We've a chance at a tender from the regional museums trust. They want a clockwork birdcage with two singing birds, for their shops and as an official gift: 200 a year. It should look like an old drawing-room piece, with ornament round the base, and with the key and controls out of sight from above. The birds should answer each other, move beaks and tails with the song and turn their heads by at least 45 degrees in all. No mains, batteries or recordings. The song should run at least 15 seconds before it repeats, and one winding should give two minutes of singing. People also want to choose between non-stop song, a rest of 5 to 12 seconds between songs, and off.

It has to fit a display niche: at most 200 mm across and 350 mm high, with whatever you lift it by standing up. Keep it under 2 kg. The lifting point must take a 50 N pull, and winding must never need more than 0.6 N m. It lives in heated rooms, 15 to 30 °C and 30 to 70 % humidity, and people will pick it up by the base, so no sharp edges there.

The trust scores repair heavily. For ten years we must be able to open it, clean it and replace worn parts with ordinary hand tools. To win on price we need to build it for about €900, with no more than €15,000 of tooling in all. How and where the parts get made is up to you.

## Design

The niche leaves 200 mm across, and most of the height must go to the cage. That puts the whole movement in a base about 70 mm high. I make the base 180 mm over its rim and 164 mm across the drum. Everything the birds do has to come up through their posts.

**Two birds on one song barrel**

A spring is the only store of energy I may use. I choose a bought clock mainspring, 15 × 0.32 × 2,000 mm. Its rate is 2πEI/L = 2π × 210,000 × 0.0410 / 2,000 = 27 N mm a turn. Its coils close some 18 turns from slack, so the winding ends by itself just under 0.5 N m, if the slack spring has no pull left in its barrel. A spring 0.35 mm thick would close only at 0.6 N m before friction, and miss the limit on winding. Worked from the closed coils down to 0.25 N m, mine gives nine turns. If the barrel turns once in 20 s, that is 180 s of song, and one barrel turn can be one whole song. The cams can then sit on the barrel itself. A separate camshaft would cost another wheel and two more pivots.

A barrel in the middle of the cage would stand under the central perch, where no ring-shaped cam could reach the rod in its post. So I set the barrel 23 mm forward. The second post stands 23 mm to the right of the barrel's axis. Both posts are then 23 mm from that axis, a quarter turn apart. One crown track works both beaks, and one bird answers five seconds after the other. One lobed cam above the upper plate turns both heads.

Each post holds a 2 mm tube with a 1 mm rod inside. The tube swings 29 to 35 degrees, depending on the lobe. A direct drive would turn the head no further than that, which misses 45. I put a pin 5.45 mm from the tube's axis and the neck 8 mm from it, so the pin works on a short arm and the head turns 52 to 60 degrees. The rod rises 0.6 mm. A rocker with arms of 7 and 15 mm makes that 1.3 mm at the beak rod, or about 22 degrees of beak, and its rear end moves the tail.

**Air, notes and silence**

A comb or a reed holds one pitch and cannot glide as a bird does. A row of fixed whistles would need a valve for each. One whistle with a moving piston does it all. The piston shortens the air column from 28 to about 18 mm. With some 11 mm of end correction at the mouth, 343 / (4 × 0.039) and 343 / (4 × 0.029) give 2.2 to 3.0 kHz. One cam sets the pitch. A second, with 78 teeth, works the air valve, up to nine notes a second.

At 1 kPa air leaves the 0.84 mm² windway at 41 m/s, so a sounding note takes 34 cm³/s. One swinging board with a pump on each face gives about 6.6 cm³ a side at 2.4 strokes a second, or 32 cm³/s. The whistle is open about a third of the time, and a sprung reservoir covers the rest. The boards are maple, with covers of 0.1 mm skin. A foam gasket between bellows and valve chest follows the wood as humidity changes. The air ways are drilled in the boards, with one bent brass pipe to the far pump, so there are no hoses, and no cables either.

For the rest between songs I let the air keep time. At the song's end a feeler drops into a notch in the beak cam and its tooth locks the crank arbor. The reservoir empties through a brass capillary of 0.2 mm bore and 4 mm length, then lifts the feeler out. About 3.1 cm³ leaves at 0.4 cm³/s, so I expect some 8 s. Leaving it to the bellows' own leakage would save the capillary, but no two cages would rest alike.

A hand lever has three settings. For non-stop song its post holds the feeler up. For a rest it lets the feeler ride on the cam. For off, a pin on the same post stands in the governor's path.

**Holding the speed**

The train steps up 96:12, 60:10 and 36:3, which is 576:1, so the last arbor runs at 1,728 rpm. The first mesh carries 0.5 N m / 28.8 mm = 17 N. On a tooth 3 mm wide at module 0.6, with a form factor of 0.3, that is about 32 MPa. Wheels are brass; pinions are steel.

Of the 0.25 N m left at the end of the run, air takes 32 mW / 0.314 rad/s = 0.10 N m. The rest is for friction and cams. At 0.5 N m there is another 0.25 N m, or 79 mW at the barrel, to destroy. A fan with two blades 20 mm long has 10 mm of radius under the worm, and would absorb less than 2 mW. So I use two steel shoes on bronze spring arms, which fly out against a fixed drum.

The last stage is a worm driven by its wheel, which wants to lock. I give it three starts and a lead angle of 27 degrees. The teeth alone lock at a friction of tan 27° × cos 20° = 0.48. With pivots and thrust I estimate 0.33. It has to be polished, oiled and kept clean, as dry steel on brass can exceed that.

**The cage, and what 50 N pulls on**

Twenty-six bars stand on a 128 mm circle, five of them twisted pairs. They are soldered to a ring, a hoop and a domed washer under the finial. Four M2 screws pass through the ring into the floor plate and trap the shell, so cage and shell come off without unsoldering.

The carrying ring is 3 mm brass wire with its ends loose in the ball. If the pull is taken right at the tips, 25 N × 17 mm over 2.65 mm³ gives 160 MPa, which hard-drawn wire takes: it yields at some 400. Each bar sees about 2 N and each ring screw 12.5 N. The floor plate is 3 mm aluminium and sees 30 MPa at most, against a yield of 190.

**Making 200 with little tooling**

€15,000 will not buy stamping dies and moulds for this many different pieces. Plates, levers and wheel blanks are therefore laser-cut, with bores reamed and teeth hobbed. Arbors, posts and bushes are turned. Bird shells and heads are printed in resin and dressed with bought feathers. The tool money goes where it shows: a split spinning mandrel for the 0.5 mm brass shell, and rolls for its flowers and beads. The shell's rim is hemmed so the hand meets no cut edge.

**Building and opening it**

The train, governor, control lever and leak-tested bellows go on the lower plate, then barrel, cams and followers, then the upper plate. Posts are soldered up and washed before they meet the felt floor. The birds are built on that floor, which is lowered onto the movement. The bottom plate with its three feet closes the base. The movement then runs and is adjusted before any feathers but the tails go on. Shell and cage come last.

For service, four screws free cage and shell. They sit between the bars with the hoop 117 mm above, so they need a short, slim screwdriver. With the key unscrewed, six screws from below free the bottom plate and the floor's pillars. The barrel lid has a notch for a blade. But the movement stops with 0.25 N m still on the spring, which could fly loose at whoever takes the plates or the lid off. So the spring is let down first, with the base still closed. The click has a tail, and an 8 mm hole through bottom plate and lower plate leads to it. The hole lies 24 mm from the key's axis, clear of the 18 mm that the wings sweep. The key takes the load off the click, a small screwdriver pushes the tail aside, and the key is let back by hand. It goes a little at a time, with the click dropped in between, until the key no longer pulls: some nine turns after a full run, up to 18 if the movement has jammed fully wound. Key and control knob hang under the base.

**Against the brief**

- Width 180 mm; height 317 mm with the ring up: met.
- Mass: my budget is 1.55 kg, and the pieces may add up to 1.7 kg. Under 2 kg either way; to be weighed.
- Song 20 s: expected once the governor's spring is set to 1,728 rpm. The shoes must turn faster to brake a full spring, and 2,304 rpm would cut the song to 15 s. Their grip has to be worked out, and the song timed fully wound. 180 s a winding: expected, but only if 0.25 N m really drives the movement; to be tested.
- Birds answering each other; a setting each for non-stop, rest and off: met.
- Rest of 5 to 12 s: about 8 s expected, to be tested. A leaking bellows shortens it.
- Heads 52 to 60 degrees: met. Beaks and tails: to be tested on the running movement.
- Winding: not shown yet. The spring's closed coils end it some 18 turns from slack, and 18 × 27 N mm is 0.49 N m. With friction that is perhaps 0.55 against 0.6. But a bought spring opens wider than its barrel when free, and so keeps some pull when slack. Each turn fewer in its free shape adds 27 N mm, and two would use up the margin. The torque at the closed coils must be measured at the key. If it tops 0.6 N m, the barrel needs a stop that ends the winding sooner, which isn't in the model yet.
- 50 N pull: met by calculation; I want a proof pull on the solder.
- Flowers and beads round the base; key and knob hidden from above; no electricity: met.
- No sharp edge at the base: met at the hemmed rim. The bottom plate's holes and slot are drawn square, and their edges must be broken.
- Climate: the gasket is chosen for it; the boards also need varnish, which the model doesn't show. To be tested.
- Opening and cleaning with hand tools: met, with the spring let down first. Replacing worn parts: met for the movement, where pressed wheels and the glued bellows are changed as whole units; missed inside the birds, whose shells are glued shut. The beak screws are reached through the birds' backs, so resetting one means lifting feathers. Body halves and crowns must be screwed on instead, with no feather glued across a joint, and each head must first come off its neck tube, because its skirt hangs over the body. How to hold the heads and hide the joints has to be worked out, and it adds hand work.
- €900 and €15,000: not costed, and both must be before we tender. Laser cutting, printing, a bought mainspring and bought feathers serve both. Feathering 400 birds by hand is the cost I trust least.

One more weakness: the gaps between plain bars are 13.8 mm, so a child's finger can reach the foliage and perhaps a tail. More bars would hide the birds. This stays open: we must ask the trust whether children will get near it. If so, the cage needs a finer guard behind the bars.

**Still to be drawn**

The model below doesn't have these yet, and they hold up the release:

- birds that can be taken apart, heads first
- broken edges on the bottom plate
- varnish on the bellows boards
- a stop for the winding, if the torque measured at the key tops 0.6 N m

design.py (build123d, millimetres) builds the pieces and their assembly, and ends with product, the parts list, where each made piece names the folder of its shop programs. Its other words: bodies: what moves as one, the first standing still; joins: how the copies of a body hold; joints: a tree, each at 0 in the pose drawn; stops: copies that meet at the end of a range; loops: pins that close a linkage; couples: gears, screws, belts and cables; followers: pushed along until they touch; springs: their two ends; order: each copy with the way it comes from, and how far; show: about six seconds of the product at work; bends: pressed aside as the other moves; yearly: how many are made in a year; spec: the ratings, loads, sizes and flows of such a product; drives: what moves each axis. Part 1 of 5:

FILE: design.py
"""Clockwork cage with two singing birds.

A going barrel drives a crank and a centrifugal governor. The crank pumps a bellows, which blows a slide whistle.
Cams on the barrel form the notes, set their pitch, and move each bird's head, beak and tail through its post.
"""
import functools
import math

from build123d import *
from build123d.topology import SkipClean


def polar(r, angle, about=(0, 0)):
    return about[0] + r * math.cos(math.radians(angle)), about[1] + r * math.sin(math.radians(angle))


def bearing(a, b):
    return math.degrees(math.atan2(b[1] - a[1], b[0] - a[0]))


def turned(point, angle, about=(0, 0)):
    return polar(math.dist(about[:2], point[:2]), bearing(about, point) + angle, about)


def corner(a, b, opposite):
    """The angle between two sides of a triangle."""
    return math.degrees(math.acos((a * a + b * b - opposite * opposite) / (2 * a * b)))


def spot(place, x=0, y=0, z=0):
    return tuple((place * Pos(x, y, z)).position)


def way(place, x, y, z):
    return tuple(Vector(spot(place, x, y, z)) - place.position)


# Fits and screws
RUN, PRESS, SEAM = 0.04, 0.03, 0.05  # play of a pivot, grip of a press fit, gap for solder or glue
FINE_PRESS = 0.02  # grip on a ground 2 mm seat
SHAKE = 0.1  # end play at each end of an arbor
SCREW, SCREW_HOLE = 2.5, 2.9
SMALL_SCREW, SMALL_HOLE, SINK_D, WOOD_SINK_D = 2, 2.2, 3.8, 4
CLAMP_SCREW, SET_SCREW, SET_SCREW_L, FLAT = 1.6, 1.6, 3, 0.2  # flat: the depth of a set screw's seat
WASHER_D, WASHER_HOLE, WASHER_T = 6, 2.7, 0.5  # ISO 7089 M2.5
PITCHES = {1.6: 0.35, 2: 0.4, 2.5: 0.45, 3: 0.5, 4: 0.7}

# Base
SHELL_T = 0.5
RIM_R, RIM_Z, RIM_TOP = 90, 10, 16.8
HEM_R, HEM_H = 0.65, 3  # the rim is turned in, so that the hand meets no cut edge
DRUM_R, DRUM_Z, DRUM_TOP = 82, 19.6, 58
LIP_R, LIP_Z = 84, 60.5
SHELL_TOP, SHELL_FLAT_R, SHELL_HOLE_R = 70, 72, 66
BEADS, BEAD_R, BEAD_H, BEAD_ROWS = 180, 1.15, 0.7, (25, 51.5)
FRIEZE_Z, FRIEZE_H, FRIEZE_REPEATS, RELIEF = 37.5, 13, 18, 0.3
BOTTOM_R, BOTTOM_T, BOTTOM_TOP = 88.2, 2, 16
FOOT_D, FOOT_CIRCLE_R, FOOT_ANGLES = 11, 83, (-54, 66, 186)
FOOT_THREAD = 7.2
SOUND_HOLES, SOUND_HOLE_D = [polar(76, angle) for angle in range(100, 340, 20)], 8  # too small for a finger

# Cage
BARS, BAR_CIRCLE_R, FIRST_BAR = 26, 64, -109.5
TWISTED = (0, 5, 10, 16, 21)
BAR_D, STRAND_D, LAY, STRAND_R = 1.6, 1.1, 7.6, 0.58  # lay: the length of one twist
BAR_HOLE, TWIST_HOLE = 1.7, 2.4
BAR_Z, DOME_Z, BAR_END_R, TWIST_RISE = 70.3, 196.5, 12, 0.25
BAR_ANGLES = [FIRST_BAR + k * 360 / BARS for k in range(BARS)]
RING_IN_R, RING_BEAD_R, RING_OUT_R, RING_H, RING_BEAD_H = 61.3, 66.3, 69.8, 2.8, 4.2
RING_SCREWS = [polar(BAR_CIRCLE_R - 0.2, FIRST_BAR + k * 360 / BARS) for k in (3.5, 9.5, 16.5, 22.5)]
HOOP_Z, HOOP_W, HOOP_H = 190, 4, 3
CAP_R, CAP_T, CAP_RIM_Z, CAP_H, CAP_FLAT_R = 21, 0.6, 258.7, 4.2, 8
WASHER_R, WASHER_Z = 20.8, 255.5
FINIAL_Z, BALL_D, BALL_Z, STUD, STUD_L = CAP_RIM_Z + CAP_H + CAP_T, 17, 282, 4, 12
DIMPLE_D, DIMPLE_H = 1.2, 0.2
HANDLE_R, HANDLE_D, HANDLE_HOLE, HANDLE_TURN, HANDLE_DROOP = 17.5, 3, 4.2, 66, 42
HANDLE_ENDS, HANDLE_GAP, HANDLE_KNEE_R = 6.5, 1, 6

# Floor and posts
FLOOR_R, FLOOR_T, FLOOR_TOP = 68, 3, SHELL_TOP - SHELL_T
PAD_R, PAD_T, CLOTH_T = 61, 3, 1
CLOTH_TOP = FLOOR_TOP + PAD_T + CLOTH_T
FLOOR_PILLARS = [polar(56, angle) for angle in (55, 180, 305)]
POST_STEP = 23
POSTS = [(0, 0), (POST_STEP, -POST_STEP)]  # red bird, yellow bird
FLANGE_D, FLANGE_T, FLANGE_BOSS_D, FLANGE_BOSS_H, FLANGE_SEAT_D, FLANGE_PITCH, FLANGE_TURNS = 25, 1, 11, 1, 24, 20, (14, -68)
FLANGE_TOP = CLOTH_TOP + FLANGE_T + FLANGE_BOSS_H
POST_D, POST_END_D, POST_BORE, SOCKET = 6, 5, 3, 4
PERCH_Z, PERCH_D, PERCH_BAR, PERCH_L, PERCH_BALL = 120.5, 7, 55, 70, 6
COLLAR_D, COLLAR_L, COLLAR_NECK, COLLAR_SPIGOT = 7.5, 11, 2.5, 3.4
SEATS = [PERCH_Z + PERCH_D / 2 + COLLAR_L, FLANGE_TOP + COLLAR_L]
PERCH_TURN, FACINGS = -104, (-112, -138)

# Movement frame
LOWER_T, LOWER_Z, UPPER_T, UPPER_Z = 2.5, 19, 1.5, 55
LOWER_TOP, UPPER_TOP = LOWER_Z + LOWER_T, UPPER_Z + UPPER_T
PILLAR_D, PILLAR_END_D, PILLAR_THREAD = 6, 4, 6
PILLARS = [(-37, -18), (16, -58), (53, -14)]
PILLAR_FOOT = BOTTOM_TOP + 0.2 - LOWER_TOP  # short of the bottom plate, so that its screw clamps spacer and lower plate
ARBOR_D, ARBOR_BODY_D, SECOND_BODY_D, ARM_SEAT_D, PIVOT_D, CRANK_PIVOT_D = 3, 4, 3.6, 3.5, 2, 2.5
LEVER_T, BUSH_D = 1.5, 4
BUSH_L = LEVER_T + 0.15

# Spring motor
BARREL = (0, -POST_STEP)
BARREL_Z, BARREL_D, BARREL_H, BARREL_BORE, BARREL_ROOM, LID_D, LID_T = 25.6, 55, 19.4, 52, 16.8, 53, 1.5
LID_PRESS, PRY_W, PRY_DEPTH = 0.08, 3, 2.5
HUB_D, SLEEVE_D, HEAD_SEAT_D, HEAD_SEAT_FLAT, HEAD_THREAD, CAM_SCREWS = 12, 8, 5, 2, 5, [polar(10, 0), polar(10, 150)]
CLICK_TAIL, LET_DOWN_AT = (-3, -9), (11, -21.5)  # the tail's end from the click's pivot; the hole beside it from the ratchet's axis, beyond the sweep of the key
CORE_D, JOURNAL_D, WIND_FOOT_D, WIND_PIVOT_D, FLATS, KEY_THREAD, KEY_THREAD_L = 10, 8, 6, 5, 6.2, 4, 6
MAINSPRING_W, MAINSPRING_T, MAINSPRING_TURNS, MAINSPRING_EYE = 15, 0.32, 20, 3.2
HOOK_D, HOOK_NECK_D, HOOK_NECK, HOOK_HEAD_H, HOOK_SEAT, HOOK_FLANGE_D = 3, 2, (-0.25, 0.45), 0.4, 2.6, 4.5
HOOK_Z = (LID_T + BARREL_ROOM) / 2
KEY_D, KEY_Z, KEY_TOP, WING_SPAN, WING_H, WING_T, WING_SLOT = 8, 3, 17, 36, 9, 2, 3
RATCHET_R, RATCHET_ROOT_R, RATCHET_TEETH, RATCHET_T, RATCHET_TURN = 11, 9.5, 20, 2, 250
CLICK_PIVOT = (10.8, -13)
WIRE_SPRING_D, WIRE_EYE_R, WIRE_BEND_R, WIRE_ARM, WIRE_VEE, WIRE_PRELOAD = 0.7, 1.7, 1.2, 24, 2.5, 6
WIRE_TAIL_X, WIRE_TAIL_L, WIRE_TAIL_HOLE, WIRE_Z = 5, 3.2, 0.9, LOWER_TOP + WASHER_T + WIRE_SPRING_D / 2

# Train: module, teeth, profile shift
GREAT_WHEEL, SECOND_PINION = (0.6, 96, -0.3), (0.6, 12, 0.3)
SECOND_WHEEL, CRANK_PINION = (0.5, 60, -0.4), (0.5, 10, 0.4)
WORM_WHEEL, WORM_STARTS, WORM_HELIX, WORM_CENTRES = (0.5, 36, 0), 3, 27, 11.75  # the wheel drives: 40 % efficient at a friction of 0.19, locked only beyond 0.33
BACKLASH, GREAT_W, WHEEL_T, WHEEL_Z, PINION_W, WHEEL_SEAT_D, WORM_WHEEL_T = 0.06, 3, 1.5, 23.3, 4.5, 5, 2
SECOND_WAY, CRANK_WAY = 7, 77
SECOND = polar(GREAT_WHEEL[0] * (GREAT_WHEEL[1] + SECOND_PINION[1]) / 2, SECOND_WAY, BARREL)
CRANK = polar(SECOND_WHEEL[0] * (SECOND_WHEEL[1] + CRANK_PINION[1]) / 2, CRANK_WAY, SECOND)
WORM_MODULE = WORM_WHEEL[0] / math.cos(math.radians(WORM_HELIX))
WORM_LEAD, WORM_PITCH_R = WORM_STARTS * math.pi * WORM_MODULE, WORM_CENTRES - WORM_MODULE * WORM_WHEEL[1] / 2
WORM_D, WORM_ROOT_D, WORM_POINT_D, WORM_POINT_L = 4.3, 2.05, 0.6, 0.6
WORM_FLANK = math.degrees(math.atan(math.tan(math.radians(20)) / math.cos(math.radians(WORM_HELIX))))

# Governor, along the worm from the middle of its wheel
WORM_Z = 32
GOVERNOR = Pos(CRANK[0], CRANK[1] + WORM_CENTRES, WORM_Z)
WORM_FROM, WORM_TO, WORM_END = -5, 7.8, 15.5
BEARING_X, BEARING_T, FRAME_W, FRAME_BASE_T, FRAME_TOP, WORM_BUSH_D = 8, 3, 7, 2.5, 4, 5
FRAME_SCREWS, FRAME_CORNER_R, END_SCREW_Z, END_PLATE_T = (-3, 19), 5, -5, 0.5
BRAKE_X, BRAKE_W, BRAKE_BORE, BRAKE_BLOCK = 26, 6, 16, 19
ROTOR_X, ROTOR_HUB_D, ROTOR_HUB_L, ROTOR_L, ROTOR_R, ROTOR_W, ROTOR_T, ROTOR_BEND_R = 14.8, 6, 3.5, 17.5, 6.5, 4, 0.3, 0.8
SHOE_D, SHOE_H, SHOE_TIP_D, SHOE_GAP = 6, 3, 2, 0.25

# Cams and followers; the song is laid out in degrees of the barrel
CAM_T, CAM_Z = 2.5, BARREL_Z + BARREL_H
PITCH_LOW, PITCH_HOLLOW_R, VALVE_LOW, VALVE_RISE, VALVE_HOLLOW_R, VALVE_RAMP = 27.6, 0.75, 29.4, 0.27, 0.5, 1
CAM_HOLE_WAYS, SONG_CAM_HOLES, BEAK_CAM_HOLES = (40, 105, 190, 255, 320), (17.5, 17), (14.5, 12)
TRACK_W, TRACK_H, BEAK_RISE, BEAK_FLANK, FLUTTER, FLUTTER_DEPTH = 2.6, 1, 0.6, 30, 4, 0.4  # the beak flutters once in so many degrees
TRILL, WARBLE, ECHO = 2, 0.1, 90  # nine notes a second, above and below their pitch in turn; the second bird answers a quarter turn later
# Syllables: start, notes, degrees a note, piston travel from and to. A trill glides as a whole; in a chirp or a call each note does.
PHRASES = {0: [(12, 3, 4, 0.1, 0.6), (30, 10, TRILL, 0.8, 0.4), (56, 1, 6, 0.2, 0.95), (68, 6, TRILL, 0.5, 0.8)],
           180: [(12, 8, TRILL, 0.2, 0.7), (34, 4, 4, 0.2, 0.7), (56, 1, 6, 0.9, 0.3), (68, 6, TRILL, 0.8, 0.5)]}
FOLLOWER_CIRCLE, PITCH_WAY, PITCH_NOSE_WAY, VALVE_WAY, VALVE_NOSE_WAY, NOSE_R, FOLLOWER_HUB_R = 34, 247, 259, 130, 144, 0.3, 2.9
PITCH_PIVOT, VALVE_PIVOT = polar(FOLLOWER_CIRCLE, PITCH_WAY, BARREL), polar(FOLLOWER_CIRCLE, VALVE_WAY, BARREL)
PITCH_SWING, VALVE_PAD_R = 17.5, 2
PITCH_LEVER_Z, VALVE_LEVER_Z, FEELER_Z = (CAM_Z + k * CAM_T + (CAM_T - LEVER_T) / 2 for k in range(3))
HEAD_CAM_Z, HEAD_CAM_T, HEAD_LOW, HEAD_LOBES = 58, 2, 15.1, (4.6, 3.7, 4.6, 3.7)
HEAD_LEVER_L, HEAD_NOSE_R = 8.5, 1
CLAMP_T, CLAMP_W, CLAMP_L, CLAMP_X, CLAMP_SLIT = 3, 5, 4.2, 2.2, 0.5  # slit clamps; the length and the screw count from the bore's edge
HEAD_LEVER_Z = HEAD_CAM_Z - 0.5
HEAD_NOSE = polar(HEAD_LEVER_L, 180 - corner(POST_STEP, HEAD_LEVER_L, HEAD_LOW + HEAD_NOSE_R))
SPRING_POST_D, SPRING_POST_END_D, SPRING_NECK_D = 4, 3, 2
# Coil springs: wire, outside diameter, active coils, free length, fitted length
RESERVOIR_SPRING, LEVER_SPRING = (0.2, 2.6, 64, 17, 41), (0.15, 2, 12, 5.3, 8)  # the reservoir gives 1 kPa when it spills, 0.95 when nearly empty
VALVE_SPRING, BEAK_SPRING, PISTON_SPRING = (0.3, 5, 7, 13.5, 11), (0.15, 1.9, 8, 5.6, 5), (0.2, 2.6, 32, 23, 19)

# Bellows; lengths along a board count from the apex of its wedge
APEX, WEDGE = (-54, 39), 9
FIXED_T, MOVING_T, BOARD_Z, BOARD_H = 7, 4, 27.5, 32
BOARD_TOP = BOARD_Z + BOARD_H
BLOCK_FROM, HINGE, BOARD_TO, HINGE_GAP, STRIP_TO, STRIP_T = 14, 22, 67, 1, 29, 0.5
COVER_FROM, COVER_TO, COVER_HALF, COVER_T, COVER_FLANGE, PLEAT, FOLD_R = 30, 66, BOARD_H / 2 - 0.3, 0.1, 3, 0.125, 0.15  # pleat: its depth as a share of the way from the apex
PORT_D, PORT_Z, PIPE_AT, OUTLET_AT, THROUGH_AT, INLET_AT, INLET_Z, SPILL_AT, SPILL_Z = 3.1, 48, 43, 36, 53, 45, 38.5, 43, 45
PIPE_D, PIPE_WALL, PIPE_BEND_R, PIPE_IN = 3, 0.3, 6, 5
FLAP_W, FLAP_L, FLAP_T = 7, 15, 0.2
WOOD_SCREWS, PILOT_D, PILOT_L = (27, 57), 1.4, 9
LINK_AT, LINK_PIN_D, LINK_PIN_HEAD_D, LINK_PIN_IN, CRANK_R, CRANK_HUB_R, CRANK_T, CRANK_Z = 60, 1.5, 2.8, 8, 5, 3.5, 3, 57
LINK_Z = CRANK_Z + CRANK_T
ROD_D, ROD_BEND_R, ROD_SLOT = 1.2, 2, 1.6
HOOK_AT, HOOK_IN, HOOK_SET, RESERVOIR_HOOK_Z, KINK_AT, KINK_H = 87, 8, 2.5, BOARD_Z + BOARD_H / 2, 73.5, 4.7
RESERVOIR_SWING, SPILL_LEVEL, TRIP_LEVEL = (-6.5, 5), -3.5, 3.2  # degrees: its full and its empty stop, where it spills, where it begins to lift the feeler
SPILL_HOLE, SPILL_ROD_D, SPILL_ROD_L, SPILL_REACH = 4.5, 1.5, 17, 13.5
MIDDLE_BOARD = Pos(*APEX)
PUMP_BOARD = MIDDLE_BOARD * Pos(0, FIXED_T / 2) * Rot(0, 0, WEDGE)
OUTER_FACE = PUMP_BOARD * Pos(0, MOVING_T) * Rot(0, 0, WEDGE)
OUTER_BOARD = OUTER_FACE * Pos(0, FIXED_T / 2)
RESERVOIR_FACE = MIDDLE_BOARD * Pos(0, -FIXED_T / 2) * Rot(0, 0, -WEDGE)
RESERVOIR_BOARD = RESERVOIR_FACE * Pos(0, -MOVING_T)
LINK_PIN, HOOK = spot(PUMP_BOARD, LINK_AT, MOVING_T / 2)[:2], spot(RESERVOIR_BOARD, HOOK_AT, MOVING_T / 2 + HOOK_SET)[:2]
CRANK_TURN = bearing(CRANK, LINK_PIN) - 88
CRANK_PIN = polar(CRANK_R, CRANK_TURN, CRANK)
PIPE_ENDS = [spot(board, PIPE_AT)[:2] for board in (MIDDLE_BOARD, OUTER_BOARD)]
PUMP_HINGE, RESERVOIR_HINGE = spot(PUMP_BOARD, HINGE, -STRIP_T / 2, PORT_Z), spot(RESERVOIR_FACE, HINGE, STRIP_T / 2, PORT_Z)
SPILL_TIP, SPILL_WAY = turned(spot(RESERVOIR_FACE, SPILL_AT), SPILL_LEVEL, RESERVOIR_HINGE), 90 - WEDGE + SPILL_LEVEL
SPILL_POST = polar(-SPILL_REACH, SPILL_WAY, SPILL_TIP)
RESERVOIR_EYE = spot(RESERVOIR_BOARD, KINK_AT, MOVING_T / 2 + KINK_H + 0.2)[:2]

# Whistle
CHEST_W, CHEST_L, CHEST_FRONT, CHEST_TOP, CHEST_SCREW, CHEST_PORT = 12, 20, 24, 54, 4, 2.5
GASKET_T, GASKET_GAP, GASKET_H, GASKET_HOLE = 3, 2, 10, 3.5
WHISTLE_X, WHISTLE_Z, VALVE_Z = APEX[0] + BLOCK_FROM - GASKET_GAP - CHEST_W / 2, 38, 49
CHEST, CHEST_DOWELS, DOWEL_D, DOWEL_L = (WHISTLE_X, 33), [(WHISTLE_X, 27), (WHISTLE_X, 41)], 2, 6
WHISTLE_D, WHISTLE_BORE, WHISTLE_L, WHISTLE_IN, PLUG_L, WINDWAY, MOUTH_L, LIP_ANGLE = 8, 6.5, 53, 6, 12, 0.4, 1, 30
PLUG_FLANGE_D, PLUG_FLANGE_T = 7.8, 0.8
PISTON_L, PISTON_HOLE, AIR_COLUMN, GUIDE_T, GUIDE_IN, GUIDE_HOLE = 10, 6, 28, 1, 1.5, 1.8
PIN_HEAD_H = 0.5
SPRING_COLLAR_Z, SPRING_COLLAR_L = WHISTLE_L + GUIDE_T + PISTON_SPRING[4], 2.5
ROD_REACH = SPRING_COLLAR_Z + SPRING_COLLAR_L + PIN_HEAD_H  # from the plug end of the whistle to the head of the piston rod
# The air valve, in y: a poppet with a leather face
SEAT_Y, CHAMBER_D, CHEST_PLUG_L, CHEST_PLUG_D, CHEST_PLUG_T = 36.5, 7.5, 1.5, 9, 1
VALVE_D, VALVE_HEAD_D, VALVE_HEAD_L, VALVE_FACE_T, WAIST_D, WAIST_L, VALVE_LIFT = 4, 6.3, 1.5, 0.5, 2.2, 5.5, 0.6
VALVE_THREAD, VALVE_THREAD_L, VALVE_RELIEF, LOCK_NUT_T, VALVE_PAD_D, VALVE_PAD_L, VALVE_PAD_THREAD, VALVE_LASH = 3, 5.7, 1.1, 1.5, 6, 7, 4, 0.3
LOCK_NUT_Y = CHEST_FRONT - VALVE_SPRING[4] - LOCK_NUT_T
VALVE_Y, VALVE_PAD_Y = LOCK_NUT_Y - VALVE_PAD_THREAD + 1, LOCK_NUT_Y - VALVE_PAD_L

# Control: run, pause and stop
CONTROL, CONTROL_L, CONTROL_TURN, SETTINGS, DETENT_R = (39.5, 30), 28, 18, (0, -15, -28), 10.5
CONTROL_HUB_R, DETENT_WAY = 4.5, 112
KNOB, KNOB_D, KNOB_Z = polar(CONTROL_L, CONTROL_TURN, CONTROL), 5, 6
CONTROL_POST_AT, CONTROL_POST_D, CONTROL_POST_END_D = 16, 4, 3
CONTROL_POST = polar(CONTROL_POST_AT, CONTROL_TURN, CONTROL)
STOP_PIN_D, STOP_PIN_L, STOP_PIN_REACH, STOP_PIN_SKEW = 1.5, 16, 12, 13
STOP_WAY = STOP_PIN_SKEW - 90 - SETTINGS[-1]  # aimed away from the root of the governor's legs, so that one that stands in the way springs aside
STOP_PIN_Z = WORM_Z + (ROTOR_W + STOP_PIN_D) / 2  # at stop the edge of a governor leg meets the pin squarely

# The pause. At the song's end the feeler drops into the beak cam's notch, and its tooth locks the disc on the crank arbor.
# The air runs out through the bleed tube; when nearly empty the reservoir lifts the feeler, and one turn of the crank later the cam's rim holds it up.
FEELER, FEELER_RIDES, FEELER_LIFT = (-2, 12), 2.7, 3.1  # degrees above the locked place: on the cam's rim; on the control post at run, as drawn
PAUSE_R, PAUSE_WAY, PAUSE_DEPTH, PAUSE_FLOOR, PAUSE_RAMP, PAUSE_NOSE_R = 27, 60, 1.3, 2, 5, 0.6  # the notch; half its floor and each ramp in degrees
LOCK_R, LOCK_DEPTH, LOCK_RAMP, LOCK_LEAN = 11, 1.2, 60, 3  # the locking face leans a third of the angle of friction, to ease the release
LOCK_CORNER = (CRANK[0], CRANK[1] + LOCK_R - LOCK_DEPTH)
LOCK_FACE = bearing(LOCK_CORNER, FEELER) - 90 - LOCK_LEAN
TRIP_AT, TRIP_W, TRIP_L, TRIP_BEND_R = 81.5, 3, 11, 2.5
BLEED_D, BLEED_BORE, BLEED_L, BLEED_LEAD = 1, 0.2, 4, 0.3  # the bleed tube, whose bore and length time the pause, and the lead-in of its seat

# Bird: x forward and z up from its seat on the post
NECK_X, SKIN, CORE = 8, 0.6, -0.2  # core: how far the shell lies under the feathered outline
BODY = [((-24, 7.2), (-23.4, -1), 4.8), ((-19.1, 9.7), (-18.9, -0.9), 6), ((-14.2, 11.7), (-14.3, -1), 6.8), ((-9.6, 13.2), (-9.2, -1.2), 7.4),
        ((-5.8, 14.3), (-3.3, -1.8), 7.8), ((-2.5, 15.3), (3.1, -1.8), 7.9), ((-0.2, 16.1), (10.1, 0.2), 7.9), ((1.3, 17), (14.7, 6.7), 7.4),
        ((2.6, 18.3), (14.5, 15), 6), ((3, 21.5), (13, 21.5), 5)]  # back, belly, half width
WING = [(8.5, 9.5), (3, 11.4), (-6, 9.8), (-14, 7.8), (-22.8, 4.6), (-18.5, 4.2), (-21.5, 2.6), (-15, 3), (-17.5, 1.5), (-9, 2.2), (-11, 1), (-2, 1.4), (5.5, 3.8)]
SKULL = [(19.6, 0, 6.1, 6.1), (22.5, 0, 6.1, 6), (25.5, 0.2, 6, 5.7), (28.2, 0.4, 5.6, 5.2), (30.5, 0.6, 4.2, 3.8), (31.8, 0.7, 2.2, 2), (32.1, 0.7, 0.6, 0.5)]  # z, x, half length, half width
SKIRT_R, SKIRT_TOP, CROWN_Z, CROWN_SLOPE = 5.45, 22, 29.2, 8
EYE_D, EYE_X, EYE_Y, EYE_Z = 2.6, 0.6, 4.7, 27.5
BEAK_X, BEAK_Z, BEAK_L, BEAK_W = 3.2, 26.4, 10, 4.3
TAIL_X, TAIL_Z, TAIL_L, TAIL_DIP, TAIL_T, TAIL_TAB = -18, 5.5, 27, 32, 0.5, 6.5
# Rows of feathers: how thick the plumage is there, the height or the x of their tips, how long their points are, how many
BREAST_ROWS, BACK_ROWS, HOOD_ROWS = [(0.35, 2, 3.5, 14), (0.5, 9, 4.5, 13), (0.65, 14, 3.5, 12)], [(0.45, -16, 4.5, 8), (0.6, -8, 4.5, 9)], [(0.15, 19.4, 2.2, 22), (0.3, 22.3, 2.8, 17)]
BREAST_X, BREAST_FROM, BREAST_TO, PLUMAGE_TOP, DOWN_T, QUILL_H = 5, (1, -3), (8, 19), 19.1, 0.2, 0.15
MANTLE = [(9, 11), (5, 5.5), (4.6, 7.2), (1.5, 4.6), (1.6, 6.4), (-2.5, 4.8), (-1.8, 6.6), (-6.5, 5.8), (-5.4, 7.3), (-11, 6.6), (-9.8, 7.8), (-16, 6.4), (-15, 7.4), (-23, 4.9), (-23, 22), (9, 22)]
CREST = [(4.4, 29.9), (0.5, 29.2), (-2.2, 27.9), (-1.9, 28.6), (-4, 25.6), (-3.9, 26.8), (-5.3, 23.2), (-5.2, 25), (-8, 22), (-8, 34), (4.4, 34)]
# Inside the bird
FRAME_T, FRAME_Y, FRAME_BEND_R, SHELF_Z, TAB_W = 0.8, 3.2, 0.8, 13.6, 5.6
TUBE_D, TUBE_BORE, TUBE_HOLE, SONG_ROD_D, BEAK_ROD_D, PIN_D, PIN_HOLE, PIN_HEAD_D = 2, 1.2, 2.1, 1, 0.8, 1, 1.2, 1.8
HEAD_CRANK_R, HEAD_CRANK_T, HEAD_CRANK_Z, HEAD_PIN_L, HEAD_PIN_Z, TUBE_SWING = 5.45, 1.5, FRAME_T + 0.1, 12, 0.7, 17.5
NECK_LEVER_Z, NECK_LEVER_T, NECK_BUSH_D, NECK_BUSH_TOP, NECK_TOP = 12, 1, 3.2, 19, 23.4
NECK_WIRE, NECK_COIL_R, NECK_COIL_PITCH, NECK_KNEE_R, NECK_LEG, NECK_LEG_HOLE, NECK_PRELOAD = 0.3, 2.2, 0.85, 0.7, 1.7, 0.6, 70
NECK_COILS, NECK_LEG_WAY, NECK_LEG_FROM, NECK_LEG_TO = 6.5, -45, 11.5, 25
ROCKER_X, ROCKER_Z, ROCKER_T, ROCKER_REAR, ROCKER_HOLE, HUB_Y = -7, 5, 2, -15.6, 1.1, -2
ROD_TOP, KEY_HOLE = 3.4, 1.5  # the rocker's screw stands on the song rod here, and can be set 0.5 up or down through the bird's back
BEAK_FOOT_D, BEAK_FOOT_H, BEAK_HOOK_L, BEAK_HOOK_R, BEAK_HOOK_DROP, BEAK_PIN_L = 2.4, 1, 2.8, 1.1, 0.7, 8
HOOK_FORK_W, HOOK_FORK_L, HOOK_FORK_H, HOOK_FORK_Y, HOOK_SLOT_W, HOOK_SLOT_BACK = 3.3, 2.6, 4.1, 0.95, BEAK_ROD_D + 0.3, 0.8
TRACK_Z, TUBE_FOOT_Z = CAM_Z + 3 * CAM_T + TRACK_H, UPPER_Z + 0.5
HEAD_PIN = polar(HEAD_CRANK_R, TUBE_SWING)
HEAD_TURN = bearing(HEAD_PIN, (NECK_X, 0))
BIRDS = [Pos(*post, seat) * Rot(0, 0, facing) for post, seat, facing in zip(POSTS, SEATS, FACINGS)]
HEADS = [bird * Pos(NECK_X, 0) * Rot(0, 0, HEAD_TURN) for bird in BIRDS]
HEAD_LEVERS = [Pos(*post) * Rot(0, 0, bearing(BARREL, post)) for post in POSTS]

# Where springs sit
RATCHET = Pos(*BARREL) * Rot(0, 0, RATCHET_TURN)
CLICK_BACK = 2.6
WIRE_NOSE, WIRE_NOSE_R = (WIRE_ARM, WIRE_EYE_R + WIRE_VEE - WIRE_BEND_R * math.sqrt(2)), WIRE_BEND_R + WIRE_SPRING_D / 2
DETENT_SEAT = DETENT_R + WIRE_NOSE_R - 0.5
WIRE_SPRINGS = [nose * Rot(0, 0, 90) * Pos(-WIRE_NOSE[0], -WIRE_NOSE[1]) for nose in (
    RATCHET * Pos(CLICK_PIVOT[0] + CLICK_BACK + WIRE_NOSE_R, -5), Pos(*CONTROL) * Rot(0, 0, CONTROL_TURN + DETENT_WAY) * Pos(DETENT_SEAT, 0))]
RESERVOIR_PULL = [(*polar(length, 90 - WEDGE, RESERVOIR_EYE), RESERVOIR_HOOK_Z) for length in (0, RESERVOIR_SPRING[4])]
SPRING_POST = polar(RESERVOIR_SPRING[4] + SPRING_NECK_D / 2, 90 - WEDGE, RESERVOIR_EYE)
LEVER_TAIL_R, LEVER_PULLS = 1.6, ((-104, VALVE_LEVER_Z), (-33, FEELER_Z))  # the way from the spill post to the tail of the valve lever and of the feeler
VALVE_TAIL, FEELER_TAIL = (polar(SPRING_NECK_D / 2 + LEVER_SPRING[4] + LEVER_TAIL_R, angle, SPILL_POST) for angle, _ in LEVER_PULLS)
VALVE_PULL, FEELER_PULL = ([(*polar(SPRING_NECK_D / 2 + length, angle, SPILL_POST), z + LEVER_T / 2) for length in (LEVER_SPRING[4], 0)] for angle, z in LEVER_PULLS)

# Foliage. A stem is wound round a post or the crossbar (centre, diameter, the way it leaves, the side it leaves on) and runs on through its corners.
STEM_D, STEM_BEND_R, STEM_WRAP, LEAF_T, LEAF_FOLD, LEAF_RIB, LEAF_SIZES = 1, 2, 312, 0.3, 16, 1.2, (13, 10)
PERCH_FRONT = (*polar(1, PERCH_TURN), 0)
STEMS = [
    ((0, 0, 109), POST_D, (-1, 0, 0), (0, -1, 0), 9, [(-18, 1, 110), (-27, 1, 109), (-36, 2, 111), (-43, 1, 110), (-49, 0, 104)]),
    ((0, 0, 102), POST_D, (0, -1, 0), (1, 0, 0), 14, [(-6, -14, 105), (-19, -10, 103), (-25, -6, 99), (-25, 0, 91), (-34, 6, 93), (-42, 8, 93), (-49, 6, 89)]),
    ((0, 0, 105.5), POST_D, (0, -1, 0), (-1, 0, 0), 9, [(-3, -9, 86), (-1.8, -16.5, 86)]),
    ((*polar(-24.5, PERCH_TURN + 90), PERCH_Z), PERCH_D, (0, 0, -1), PERCH_FRONT, 7, [(-28, 7, 106), (-34, 11, 100), (-42, 11, 98)]),
    ((*polar(26.2, PERCH_TURN + 90), PERCH_Z), PERCH_D, (0, 0, 1), PERCH_FRONT, 6, [(30, -11.5, 129)]),
    ((0, 0, 113), POST_D, (0, -1, 0), (1, 0, 0), 11, [(7, -18, 112), (11, -20, 118), (9, -19, 126), (11, -18, 133), (17, -15, 132), (19, -12, 124)]),
    ((*POSTS[1], 78.8), COLLAR_D, (0.6, -0.8, 0), (-0.8, -0.6, 0), 15, [(38, -39, 77), (40, -37, 84), (39, -35, 92), (41, -42, 105), (31, -46, 108), (30, -47, 123)]),
    ((*POSTS[1], 80), COLLAR_D, (0, -1, 0), (-1, 0, 0), 19, [(13, -43, 83), (16, -42, 95), (6, -38, 96)]),
]
MUSHROOM = Pos(-2.7, -16, 83) * Rot(0, 16, 0)
MUSHROOM_D, MUSHROOM_H, STALK_D, STALK_L, BERRY_D = 10.5, 5, 5, 9, 7.5
# Leaves, large and small: stem, leg of the stem, share of that leg, roll about it, turn
LEAVES = (
    [(1, 1, 0.3, 0, 135), (1, 2, 0.2, -15, -90), (1, 3, 0.7, -30, -120), (4, 0, 0.4, -30, -120), (5, 0, 0.5, -45, 90), (5, 2, 0.4, 15, -15),
     (5, 6, 0.7, -15, -180), (6, 1, 0.6, 15, 60), (6, 3, 0.6, 165, 45), (6, 6, 0.8, -15, -15), (7, 2, 0.2, -45, -150)],
    [(0, 5, 0.5, 0, 15), (1, 2, 0.4, 165, -75), (1, 5, 0.3, 165, -165), (1, 6, 0.6, 15, 0), (3, 0, 0.4, 0, -15), (3, 3, 0.4, -45, 135),
     (3, 3, 0.4, 150, -15), (5, 1, 0.3, 60, 135), (5, 1, 0.6, 210, -105), (5, 4, 0.7, 0, 165), (6, 5, 0.2, -30, -105), (6, 6, 0.4, -15, -165),
     (7, 3, 0.3, -15, 150), (7, 3, 0.7, -30, 45), (8, 1, 0.7, 0, 45)],
)


# Sketches and features that many pieces share

BASE = (Align.CENTER, Align.CENTER, Align.MIN)
UP, DOWN = (0, 0, 1), (0, 0, -1)


def path(points, radii, close=False):
    """Straight lines through the points, with an arc of the given radius at each corner."""
    points, stops = [Vector(p) for p in points], []
    radii = radii if isinstance(radii, list) else [radii] * len(points)
    for k, (p, r) in enumerate(zip(points, radii)):
        if not r or not close and k in (0, len(points) - 1):
            stops.append((p, None, p))
            continue
        back, on = (points[k - 1] - p).normalized(), (points[(k + 1) % len(points)] - p).normalized()
        half_angle = math.radians(back.get_angle(on)) / 2
        leg = r / math.tan(half_angle)
        stops.append((p + back * leg, p + (back + on).normalized() * (r / math.sin(half_angle) - r), p + on * leg))
    edges = []
    for k, (start, middle, end) in enumerate(stops):
        if middle is not None:
            edges.append(Edge.make_three_point_arc(start, middle, end))
        following = stops[(k + 1) % len(stops)][0]
        if (close or k < len(stops) - 1) and (following - end).length > 1e-6:
            edges.append(Edge.make_line(end, following))
    return Wire(edges)


def upward(wire):
    face = Face(wire)
    return face if face.normal_at().Z > 0 else -face


def outline(*points):
    """A flat face through corners (x, y) or (x, y, corner radius)."""
    return upward(path([p[:2] for p in points], [p[2] if len(p) > 2 else 0 for p in points], close=True))


def contour(*steps):
    """A flat face: a point is reached by a line, a pair of points by an arc through the first."""
    edges, here = [], steps[0]
    for step in (*steps[1:], steps[0]):
        arc = isinstance(step, list)
        end = step[1] if arc else step
        if math.dist(here, end) > 1e-6:
            edges.append(Edge.make_three_point_arc(here, *step) if arc else Edge.make_line(here, end))
        here = end
    return upward(Wire(edges))


def stepped(start, *steps, bore=0, edge=0.2):
    """Half section of a turned piece from its steps (diameter, up to z), with the outer edges broken."""
    points, z = [(bore / 2, start)], start
    for k, (d, to) in enumerate(steps):
        below, above = steps[k - 1][0] if k else bore, steps[k + 1][0] if k + 1 < len(steps) else bore
        low, high = (min(edge, (d - other) / 4, (to - z) / 3) for other in (below, above))
        points += [(d / 2 - low, z), (d / 2, z + low)] if low > 0.04 else [(d / 2, z)]
        points += [(d / 2, to - high), (d / 2 - high, to)] if high > 0.04 else [(d / 2, to)]
        z = to
    return Plane.XZ * outline(*points, (bore / 2, z))


def lever(*chains):
    """A lever's outline: each chain is a row of circles (centre, radius), joined by their tangents."""
    with BuildSketch(mode=Mode.PRIVATE) as sketch:
        for chain in chains:
            for (a, ra), (b, rb) in zip(chain, chain[1:]):
                along, side = bearing(a, b), math.degrees(math.acos((ra - rb) / math.dist(a, b)))
                add(contour(polar(ra, along + side, a), [polar(ra, along + 180, a), polar(ra, along - side, a)],
                            polar(rb, along - side, b), [polar(rb, along, b), polar(rb, along + side, b)]))
    return sketch.sketch


def arc_slot(centre, r, first, last, width):
    ends = [polar(r, angle, centre) for angle in (first, last)]
    middle, turn = (first + last) / 2, math.copysign(90, last - first)
    return contour(polar(r + width / 2, first, centre), [polar(r + width / 2, middle, centre), polar(r + width / 2, last, centre)],
                   [polar(width / 2, last + turn, ends[1]), polar(r - width / 2, last, centre)],
                   [polar(r - width / 2, middle, centre), polar(r - width / 2, first, centre)],
                   [polar(width / 2, first - turn, ends[0]), polar(r + width / 2, first, centre)])


def holes(places, d):
    """Through holes along z."""
    with Locations(*[tuple(p) for p in places]):
        Hole(d / 2)


def drilled(at, along, d, depth):
    """A blind hole with the drill's point."""
    section = Plane.XZ * outline((0, 0), (d / 2, 0), (d / 2, depth), (0, depth + 0.3 * d))
    add(Plane(at, z_dir=along) * Solid.revolve(section, 360, Axis.Z), mode=Mode.SUBTRACT)


def bored(at, along, d, depth):
    add(Solid.make_cylinder(d / 2, depth, Plane(at, z_dir=along)), mode=Mode.SUBTRACT)


def tap_drill(size):
    return round(size - PITCHES[size], 2)


def tap_room(size, depth):
    return round(depth + 3 * PITCHES[size], 1)


def tapped(at, along, size, depth):
    drilled(at, along, tap_drill(size), tap_room(size, depth))
    bored(at, along, size, depth)


def sunk(places, z, along, d=SINK_D):
    """Countersinks for 2 mm screws."""
    for p in places:
        add(Solid.make_cone(d / 2, 0, d / 2, Plane((*p, z), z_dir=along)), mode=Mode.SUBTRACT)


def wire_along(line, d, bore=0):
    with BuildPart(mode=Mode.PRIVATE) as part:
        with BuildSketch(Plane(line @ 0, z_dir=line % 0)):
            Circle(d / 2)
            if bore:
                Circle(bore / 2, mode=Mode.SUBTRACT)
        sweep(path=line)
    return part.part


def tip_d(gear, helix=0):
    module, count, shift = gear
    return module * (count / math.cos(math.radians(helix)) + 2 + 2 * shift)


def teeth(gear, helix=0, backlash=BACKLASH):
    """An involute gear of 20 degrees, with a tooth on +x."""
    module, count, shift = gear
    slant = math.cos(math.radians(helix))
    pitch_r, pressure = module * count / slant / 2, math.atan(math.tan(math.radians(20)) / slant)
    base_r, tip_r, root_r = pitch_r * math.cos(pressure), tip_d(gear, helix) / 2, pitch_r - module * (1.25 - shift)
    thick = (module * (math.pi / 2 + 2 * shift * math.tan(math.radians(20))) / slant - backlash) / 2 / pitch_r

    def flank(r):
        angle = math.acos(min(base_r / r, 1))
        return math.degrees(thick + math.tan(pressure) - pressure - math.tan(angle) + angle)

    low = max(base_r, root_r)
    middle, steps = low + 0.4 * (tip_r - low), []
    for k in range(count):
        def on(r, side):
            return polar(r, k * 360 / count + side * flank(r))
        steps += [on(root_r, -1), on(low, -1), [on(middle, -1), on(tip_r, -1)], [on(tip_r, 0), on(tip_r, 1)], [on(middle, 1), on(low, 1)], on(root_r, 1)]
    return contour(*steps)


def meshed(driver, driver_turn, toward, follower):
    """The turn at which a pinion's gap meets its wheel's tooth."""
    return toward + 180 + 180 / follower[1] + (toward - driver_turn) * driver[1] / follower[1]


def between(a, b):
    return Location(Plane(a, z_dir=Vector(b) - Vector(a)))


# Base and cage

def shell_line(inset, hemmed=True):
    """The spun profile from the opening down to the rim, inset from the outer face."""
    corners = [(SHELL_HOLE_R, SHELL_TOP, 0), (SHELL_FLAT_R, SHELL_TOP, 8), (79, 66.3, 14), (LIP_R + 0.4, LIP_Z, 2), (DRUM_R, DRUM_TOP, 1),
               (DRUM_R, DRUM_Z + 0.6, 2.5), (RIM_R, RIM_TOP, 1.6)]
    if hemmed:
        corners += [(RIM_R, RIM_Z, HEM_R), (RIM_R - 2 * HEM_R, RIM_Z, HEM_R), (RIM_R - 2 * HEM_R, RIM_Z + HEM_H, 0)]
    else:
        corners += [(RIM_R, RIM_Z + 2 * HEM_R - HEM_H - math.pi * (HEM_R - SHELL_T / 2), 0)]
    points, radii = [], []
    for k, (r, z, radius) in enumerate(corners):
        legs = [(Vector(b[:2]) - Vector(a[:2])).normalized() for a, b in zip(corners, corners[1:])][max(k - 1, 0):k + 1]
        inward = [Vector(leg.Y, -leg.X) for leg in (legs[0], legs[-1])]
        points.append(Vector(r, z) + (inward[0] + inward[1]) * (inset / (1 + inward[0].dot(inward[1]))))
        radii.append(radius and radius + math.copysign(inset, legs[0].cross(legs[-1]).Z))
    return path(points, radii)


def shell_section(hemmed=True):
    outer, inner = shell_line(0, hemmed), shell_line(SHELL_T, hemmed)
    return Plane.XZ * Face(Wire([*outer.edges(), *inner.edges(), Edge.make_line(outer @ 0, inner @ 0), Edge.make_line(outer @ 1, inner @ 1)]))


def make_spun_shell():
    with BuildPart() as part:
        revolve(shell_section(False), Axis.Z)
    return part.part


def bead(r, height, hollow):
    """A low boss on z = 0, a little longer in y, with its root in the sheet; a blunt square punch raises it."""
    root = SHELL_T / 2
    if hollow:
        flank = outline((-1.1 * r, -root), (1.1 * r, -root), (0.45 * r, height), (-0.45 * r, height))
        return Solid.extrude(Plane.XZ.offset(-2 * r) * flank, (0, -4 * r, 0)) & Solid.extrude(Plane.YZ.offset(-2 * r) * flank, (4 * r, 0, 0))
    across, along = ((size * size + height * height) / (2 * height) for size in (r, 1.15 * r))
    tip, low = math.sqrt(along**2 - (along - across) ** 2), height - across
    spindle = Solid.revolve(Plane.YZ * contour((-tip, low), (tip, low), [(0, low - across), (-tip, low)]), 360, Axis((0, 0, low), (0, 1, 0)))
    return spindle.split(Plane.XY.offset(-root))


def petal(length, width, hollow):
    """A pointed leaf in low relief on z = 0, along x; its punch has straight sides."""
    tips, left, right = [(-length / 2, 0), (length / 2, 0)], (0, width / 2), (0, -width / 2)
    if hollow:
        face = outline(tips[0], (-length / 6, left[1]), (length / 6, left[1]), tips[1], (length / 6, right[1]), (-length / 6, right[1]))
    else:
        face = contour(tips[0], [left, tips[1]], [right, tips[0]])
    return Solid.extrude(Pos(0, 0, -SHELL_T / 2) * face, (0, 0, RELIEF + SHELL_T / 2))


def frieze(r):
    """One repeat of the two bead rows and of the band of flowers and leaves, standing on that radius."""
    def on_drum(along, z, turn=0):
        return Rot(0, 0, math.degrees(along / DRUM_R)) * Pos(r, 0, z) * Rot(0, 90, 0) * Rot(0, 0, 90 + turn)

    repeat, count, hollow = 2 * math.pi * DRUM_R / FRIEZE_REPEATS, BEADS // FRIEZE_REPEATS, r < DRUM_R
    pearl, heart, leaf, bud = bead(BEAD_R, BEAD_H, hollow), bead(1.1, RELIEF, hollow), petal(5.4, 2.4, hollow), petal(3.6, 2.2, hollow)
    sprig = [(7.3, 3.8, 20), (8.6, 0, 0), (7.3, -3.8, -20), (12.2, 3, -62), (12.2, -3, 62)]  # along, across, turn
    petals = [(*polar(3.3, angle), angle) for angle in range(18, 378, 72)]
    return [*[on_drum((k + 0.5) * repeat / count, z) * pearl for k in range(count) for z in BEAD_ROWS], on_drum(repeat / 2, FRIEZE_Z) * heart,
            *[on_drum(repeat / 2 + along, FRIEZE_Z + across, turn) * bud for along, across, turn in petals],
            *[on_drum(repeat / 2 + side * along, FRIEZE_Z + side * across, turn) * leaf for along, across, turn in sprig for side in (1, -1)]]


def make_base_shell():
    """Beads, ribs and frieze are embossed: hollow from the inside."""
    step = 360 / FRIEZE_REPEATS
    with SkipClean(), BuildPart() as sector:
        revolve(shell_section(), Axis.Z, step)
        for r, mode in ((DRUM_R, Mode.ADD), (DRUM_R - SHELL_T, Mode.SUBTRACT)):
            for z in (FRIEZE_Z - FRIEZE_H / 2, FRIEZE_Z + FRIEZE_H / 2):
                revolve(Plane.XZ * contour((r, z - 0.6), [(r + 0.3, z), (r, z + 0.6)]), Axis.Z, step, mode=mode)
            add(frieze(r), clean=False, mode=mode)
    with SkipClean(), BuildPart() as part:
        with PolarLocations(0, FRIEZE_REPEATS):
            add(sector.part, clean=False)
    return part.part


FEET = [polar(FOOT_CIRCLE_R, angle) for angle in FOOT_ANGLES]


def make_bottom_plate():
    with BuildPart() as part:
        Cylinder(BOTTOM_R, BOTTOM_T, align=BASE)
        holes([BARREL], KEY_D + 2)
        holes(PILLARS + FLOOR_PILLARS, SCREW_HOLE)
        holes(FEET, SMALL_HOLE)
        sunk(FEET, BOTTOM_T, DOWN)
        holes(SOUND_HOLES + BOARD_SCREWS, SOUND_HOLE_D)  # the last four, and the next hole, let a driver reach the screws of bellows and valve chest
        holes([CHEST], 2 * CHEST_SCREW + 1)
        holes([LET_DOWN], SOUND_HOLE_D)
        extrude(arc_slot(CONTROL, CONTROL_L, CONTROL_TURN + SETTINGS[0] - 0.4, CONTROL_TURN + SETTINGS[-1] + 0.4, KNOB_D + 0.3), BOTTOM_T, mode=Mode.SUBTRACT)
    return part.part

def make_foot():
    flat, seat = 1.5, BOTTOM_TOP - BOTTOM_T
    centre = (0, math.sqrt((FOOT_D / 2) ** 2 - flat**2))
    with BuildPart() as part:
        revolve(Plane.XZ * contour((0, 0), (flat, 0), [polar(FOOT_D / 2, 0, centre), polar(FOOT_D / 2, 55, centre)], [(2.4, 11.3), (3.6, seat - 2)], (3.6, seat), (0, seat)), Axis.Z)
        tapped((0, 0, seat), DOWN, SMALL_SCREW, FOOT_THREAD)
    return part.part


def bar_holes():
    for size, twisted in ((BAR_HOLE, False), (TWIST_HOLE, True)):
        holes([polar(BAR_CIRCLE_R, angle) for k, angle in enumerate(BAR_ANGLES) if (k in TWISTED) == twisted], size)


RING_SPIGOT = 0.2


def make_cage_ring():
    """Its spigot centres it in the shell and stays clear of the floor plate, so that the screws clamp the shell."""
    spigot = SHELL_HOLE_R - 0.3
    with BuildPart() as part:
        revolve(Plane.XZ * outline((RING_IN_R, -RING_SPIGOT), (spigot, -RING_SPIGOT), (spigot, 0), (RING_OUT_R, 0), (RING_OUT_R, 1.3, 0.6), (RING_BEAD_R + 1.8, 1.3, 0.4), (RING_BEAD_R + 1.8, RING_BEAD_H, 0.9),
                                   (RING_BEAD_R, RING_BEAD_H, 0.5), (RING_BEAD_R, RING_H, 0.4), (RING_IN_R, RING_H)), Axis.Z)
        bar_holes()
        holes(RING_SCREWS, SMALL_HOLE)
        sunk(RING_SCREWS, RING_H + 1, DOWN, SINK_D + 2)
    return part.part


def make_hoop():
    with BuildPart() as part:
        Cylinder(BAR_CIRCLE_R + HOOP_W / 2, HOOP_H, align=BASE)
        holes([(0, 0)], 2 * BAR_CIRCLE_R - HOOP_W)
        bar_holes()
    return part.part


DOME_ANGLE = math.degrees(math.acos(BAR_END_R / BAR_CIRCLE_R))


def bar_point(length, rise=0):
    """The point of a bar's centre line at that length from its foot, and the way out of the cage there."""
    straight = DOME_Z + rise - BAR_Z
    angle = max(length - straight, 0) / BAR_CIRCLE_R
    out = Vector(math.cos(angle), 0, math.sin(angle))
    return Vector(-BAR_CIRCLE_R, 0, min(length, straight)) + out * BAR_CIRCLE_R, out


def bar_length(rise=0):
    return DOME_Z + rise - BAR_Z + math.radians(DOME_ANGLE) * BAR_CIRCLE_R


def bar_line(spare=0):
    foot, spring, crown, end = (bar_point(length)[0] for length in (-spare, DOME_Z - BAR_Z, DOME_Z - BAR_Z + BAR_CIRCLE_R / 2, bar_length()))
    return Wire([Edge.make_line(foot, spring), Edge.make_three_point_arc(spring, crown, end)])


def make_plain_bar():
    return wire_along(bar_line(), BAR_D)


TWISTS = round(bar_length(TWIST_RISE) / LAY)


def strand_point(side, turns):
    middle, out = bar_point(bar_length(TWIST_RISE) * turns / TWISTS, TWIST_RISE)
    x, y = polar(side * STRAND_R, -90 - 360 * turns)
    return middle + out * x + Vector(0, y, 0)


def strand_line(side):
    """One of the two wires of a twisted bar: a left-hand helix about the bar's centre line."""
    line = Edge.make_spline([strand_point(side, k / 8) for k in range(8 * TWISTS + 1)])
    return Wire([line.trim(k / TWISTS, (k + 1) / TWISTS) for k in range(TWISTS)])


def make_first_strand():
    return wire_along(strand_line(1), STRAND_D)


def make_second_strand():
    return wire_along(strand_line(-1), STRAND_D)


def cap_line(lift=0):
    return [(STUD / 2 + 0.1, CAP_H + lift), (CAP_FLAT_R + lift / 6, CAP_H + lift), [(15 + lift / 3, 2.55 + lift * 0.95), (CAP_R - 0.3 + lift / 2, lift * 0.87)]]


def make_cap():
    inner, outer = cap_line(), cap_line(CAP_T)
    with BuildPart() as part:
        revolve(Plane.XZ * contour(*inner, outer[2][1], [outer[2][0], outer[1]], outer[0]), Axis.Z)
    return part.part


def make_cap_washer():
    """The bar ends are soldered to its domed face."""
    dome, centre = BAR_CIRCLE_R - BAR_D / 2 - SEAM, (0, DOME_Z - WASHER_Z)
    rim, middle, root = (polar(dome, math.degrees(math.acos(r / dome)), centre) for r in (WASHER_R, BAR_END_R, CAP_FLAT_R - 2))
    top = CAP_RIM_Z + CAP_H - WASHER_Z
    with BuildPart() as part:
        revolve(Plane.XZ * contour((0, 0), (WASHER_R, 0), rim, [middle, root], (root[0], top), (0, top)), Axis.Z)
        holes([(0, 0)], STUD + 0.2)
    return part.part


FINIAL_TOP = polar(BALL_D / 2, 78, (0, BALL_Z - FINIAL_Z))[1]


def make_finial():
    centre, ball = (0, BALL_Z - FINIAL_Z), BALL_D / 2
    with BuildPart() as part:
        revolve(Plane.XZ * contour(
            (0, -STUD_L), (STUD / 2 - 0.4, -STUD_L), (STUD / 2, 0.4 - STUD_L), (STUD / 2, 0), (8, 0), [(8.25, 0.7), (7.6, 1.5)], [(7, 1.8), (6.6, 2.3)],
            [(6.2, 2.9), (5.5, 3.2)], [(3.5, 5.6), (5, 7.8)], [(5.5, 8.7), (4.9, 9.6)], [(4.4, 10.4), polar(ball, -56, centre)],
            [polar(ball, 0, centre), polar(ball, 78, centre)], (0, FINIAL_TOP)), Axis.Z)
        bored((0, -BALL_D, centre[1]), (0, 1, 0), HANDLE_HOLE, 2 * BALL_D)
        drilled((0, 0, FINIAL_TOP), DOWN, DIMPLE_D, DIMPLE_H)
    return part.part


def ring_line():
    """Lies along +x; its two straight ends nearly meet inside the ball."""
    bend = math.degrees(math.asin(HANDLE_ENDS / (HANDLE_R - HANDLE_KNEE_R)))
    centre = (polar(HANDLE_R - HANDLE_KNEE_R, bend)[0] + HANDLE_KNEE_R, 0)
    knee = [polar(HANDLE_KNEE_R, 180 - bend * share, (HANDLE_KNEE_R, HANDLE_ENDS)) for share in (0, 0.5, 1)]
    left = [(0, HANDLE_GAP / 2), *knee]
    right = [(x, -y) for x, y in left[::-1]]
    return Wire([Edge.make_line(*left[:2]), Edge.make_three_point_arc(*left[1:]), Edge.make_three_point_arc(left[3], polar(HANDLE_R, 0, centre), right[0]),
                 Edge.make_three_point_arc(*right[:3]), Edge.make_line(*right[2:])])


def make_carrying_ring():
    return wire_along(ring_line(), HANDLE_D)


# Floor and posts

FLANGE_SCREWS = [polar(FLANGE_PITCH / 2, turn + side, post) for post, turn in zip(POSTS, FLANGE_TURNS) for side in (0, 180)]


def make_floor_plate():
    with BuildPart() as part:
        Cylinder(FLOOR_R, FLOOR_T, align=BASE)
        holes(POSTS, POST_END_D + 0.2)
        holes(FLOOR_PILLARS, SCREW_HOLE)
        holes(FLANGE_SCREWS + RING_SCREWS, SMALL_SCREW)
        holes([polar(38, angle) for angle in (15, 150, 210, 260)], 26)  # lightening holes
        extrude(lever([(polar(side * 2.5, bearing(*PIPE_ENDS), end), PIPE_D) for side, end in zip((1, -1.6), PIPE_ENDS)]), FLOOR_T, mode=Mode.SUBTRACT)  # room for the transfer pipe
    return part.part


def make_floor_disc(thickness, screw_heads):
    with BuildPart() as part:
        Cylinder(PAD_R, thickness, align=BASE)
        holes(POSTS, FLANGE_SEAT_D + 0.4)
        if screw_heads:
            holes(FLOOR_PILLARS, 5.6)
    return part.part


def make_floor_pad():
    return make_floor_disc(PAD_T, True)


def make_floor_cloth():
    return make_floor_disc(CLOTH_T, False)


def make_floor_pillar():
    """Its shoulder stands on the movement's lower plate."""
    length = FLOOR_TOP - FLOOR_T - LOWER_TOP
    with BuildPart() as part:
        revolve(stepped(PILLAR_FOOT, (PILLAR_END_D - RUN, 0), (PILLAR_D, length), edge=0.3), Axis.Z)
        tapped((0, 0, PILLAR_FOOT), UP, SCREW, PILLAR_THREAD)
        tapped((0, 0, length), DOWN, SCREW, PILLAR_THREAD)
    return part.part


def make_flange():
    """Stands on the floor plate, solid under its screws; its long hub is the lower bearing of the head tube."""
    disc, top = CLOTH_TOP - FLOOR_TOP, FLANGE_TOP - FLOOR_TOP
    screws = [(side * FLANGE_PITCH / 2, 0) for side in (1, -1)]
    with BuildPart() as part:
        revolve(stepped(HEAD_LEVER_Z + CLAMP_T + 0.2 - FLOOR_TOP, (POST_END_D, 0), (FLANGE_SEAT_D, disc), (FLANGE_D, disc + FLANGE_T), (FLANGE_BOSS_D, top),
                        bore=TUBE_HOLE, edge=0.3), Axis.Z)
        bored((0, 0, top), DOWN, POST_END_D + 0.1, SOCKET)
        holes(screws, SMALL_HOLE)
        sunk(screws, disc + FLANGE_T, DOWN)
    return part.part


def make_perch_post():
    shoulder = PERCH_Z - PERCH_D / 2 - FLANGE_TOP
    with BuildPart() as part:
        revolve(stepped(0.2 - SOCKET, (POST_END_D, 0), (POST_D, shoulder), (POST_END_D, shoulder + PERCH_D + SOCKET - 0.2), bore=POST_BORE), Axis.Z)
    return part.part


def make_low_post():
    with BuildPart() as part:
        revolve(stepped(0.2 - SOCKET, (POST_END_D, SOCKET - 0.2), bore=POST_BORE), Axis.Z)
    return part.part


def make_crossbar():
    r, ball, end = PERCH_D / 2, PERCH_BALL / 2, PERCH_BAR / 2
    centre = (0, PERCH_L / 2 - ball)
    tip = polar(ball, 75, centre)
    neck = [(r, end - 0.4), (r - 0.4, end), [(1.9, end + 1.1), polar(ball, -45, centre)], [polar(ball, 10, centre), tip], (0, tip[1])]
    with BuildPart() as part:
        revolve(Plane.XZ * contour((0, 0), (r, 0), *neck), Axis.Z)
        mirror(about=Plane.XY)
        bored((0, -PERCH_D, 0), (0, 1, 0), POST_END_D + 0.1, 2 * PERCH_D)
    return part.part


def make_collar():
    """Carries the bird; its bore is the upper bearing of the head tube."""
    with BuildPart() as part:
        revolve(Plane.XZ * outline((TUBE_HOLE / 2, -COLLAR_L), (POST_D / 2, -COLLAR_L), (COLLAR_D / 2, 2.5 - COLLAR_L, 2), (COLLAR_D / 2, -COLLAR_NECK, 0.4), (POST_END_D / 2, -COLLAR_NECK),
                                   (POST_END_D / 2, 0), (COLLAR_SPIGOT / 2, 0), (COLLAR_SPIGOT / 2, FRAME_T + SEAM), (TUBE_HOLE / 2, FRAME_T + SEAM)), Axis.Z)
        bored((0, 0, -COLLAR_L), UP, POST_END_D + 0.1, SOCKET)
    return part.part



def oval(centre, x_dir, z_dir, a, b):
    """A closed section that starts on x_dir."""
    plane = Plane(centre, x_dir=x_dir, z_dir=z_dir)
    points = [plane.from_local_coords((a * math.cos(k * math.pi / 6), b * math.sin(k * math.pi / 6), 0)) for k in range(12)]
    return Wire([Edge.make_spline(points, periodic=True, parameters=list(range(13)))])


@functools.cache
def body_form(grow=0.0, past=0.0):
    """The body from rump to neck, grown all round, and longer at both ends by past."""
    sections = []
    for k, (back, belly, half_width) in enumerate(BODY):
        back, belly = Vector(back[0], 0, back[1]), Vector(belly[0], 0, belly[1])
        rise = (back - belly).normalized()
        ahead = Vector(0, 1, 0).cross(rise)
        centre = (back + belly) / 2 + ahead * past * ((k == len(BODY) - 1) - (k == 0))
        slant = (Vector(0, 0.02, 0) - rise).normalized()
        sections.append(oval(centre, slant, ahead, (back - belly).length / 2 + grow, half_width + grow))
    return Solid.make_loft(sections)
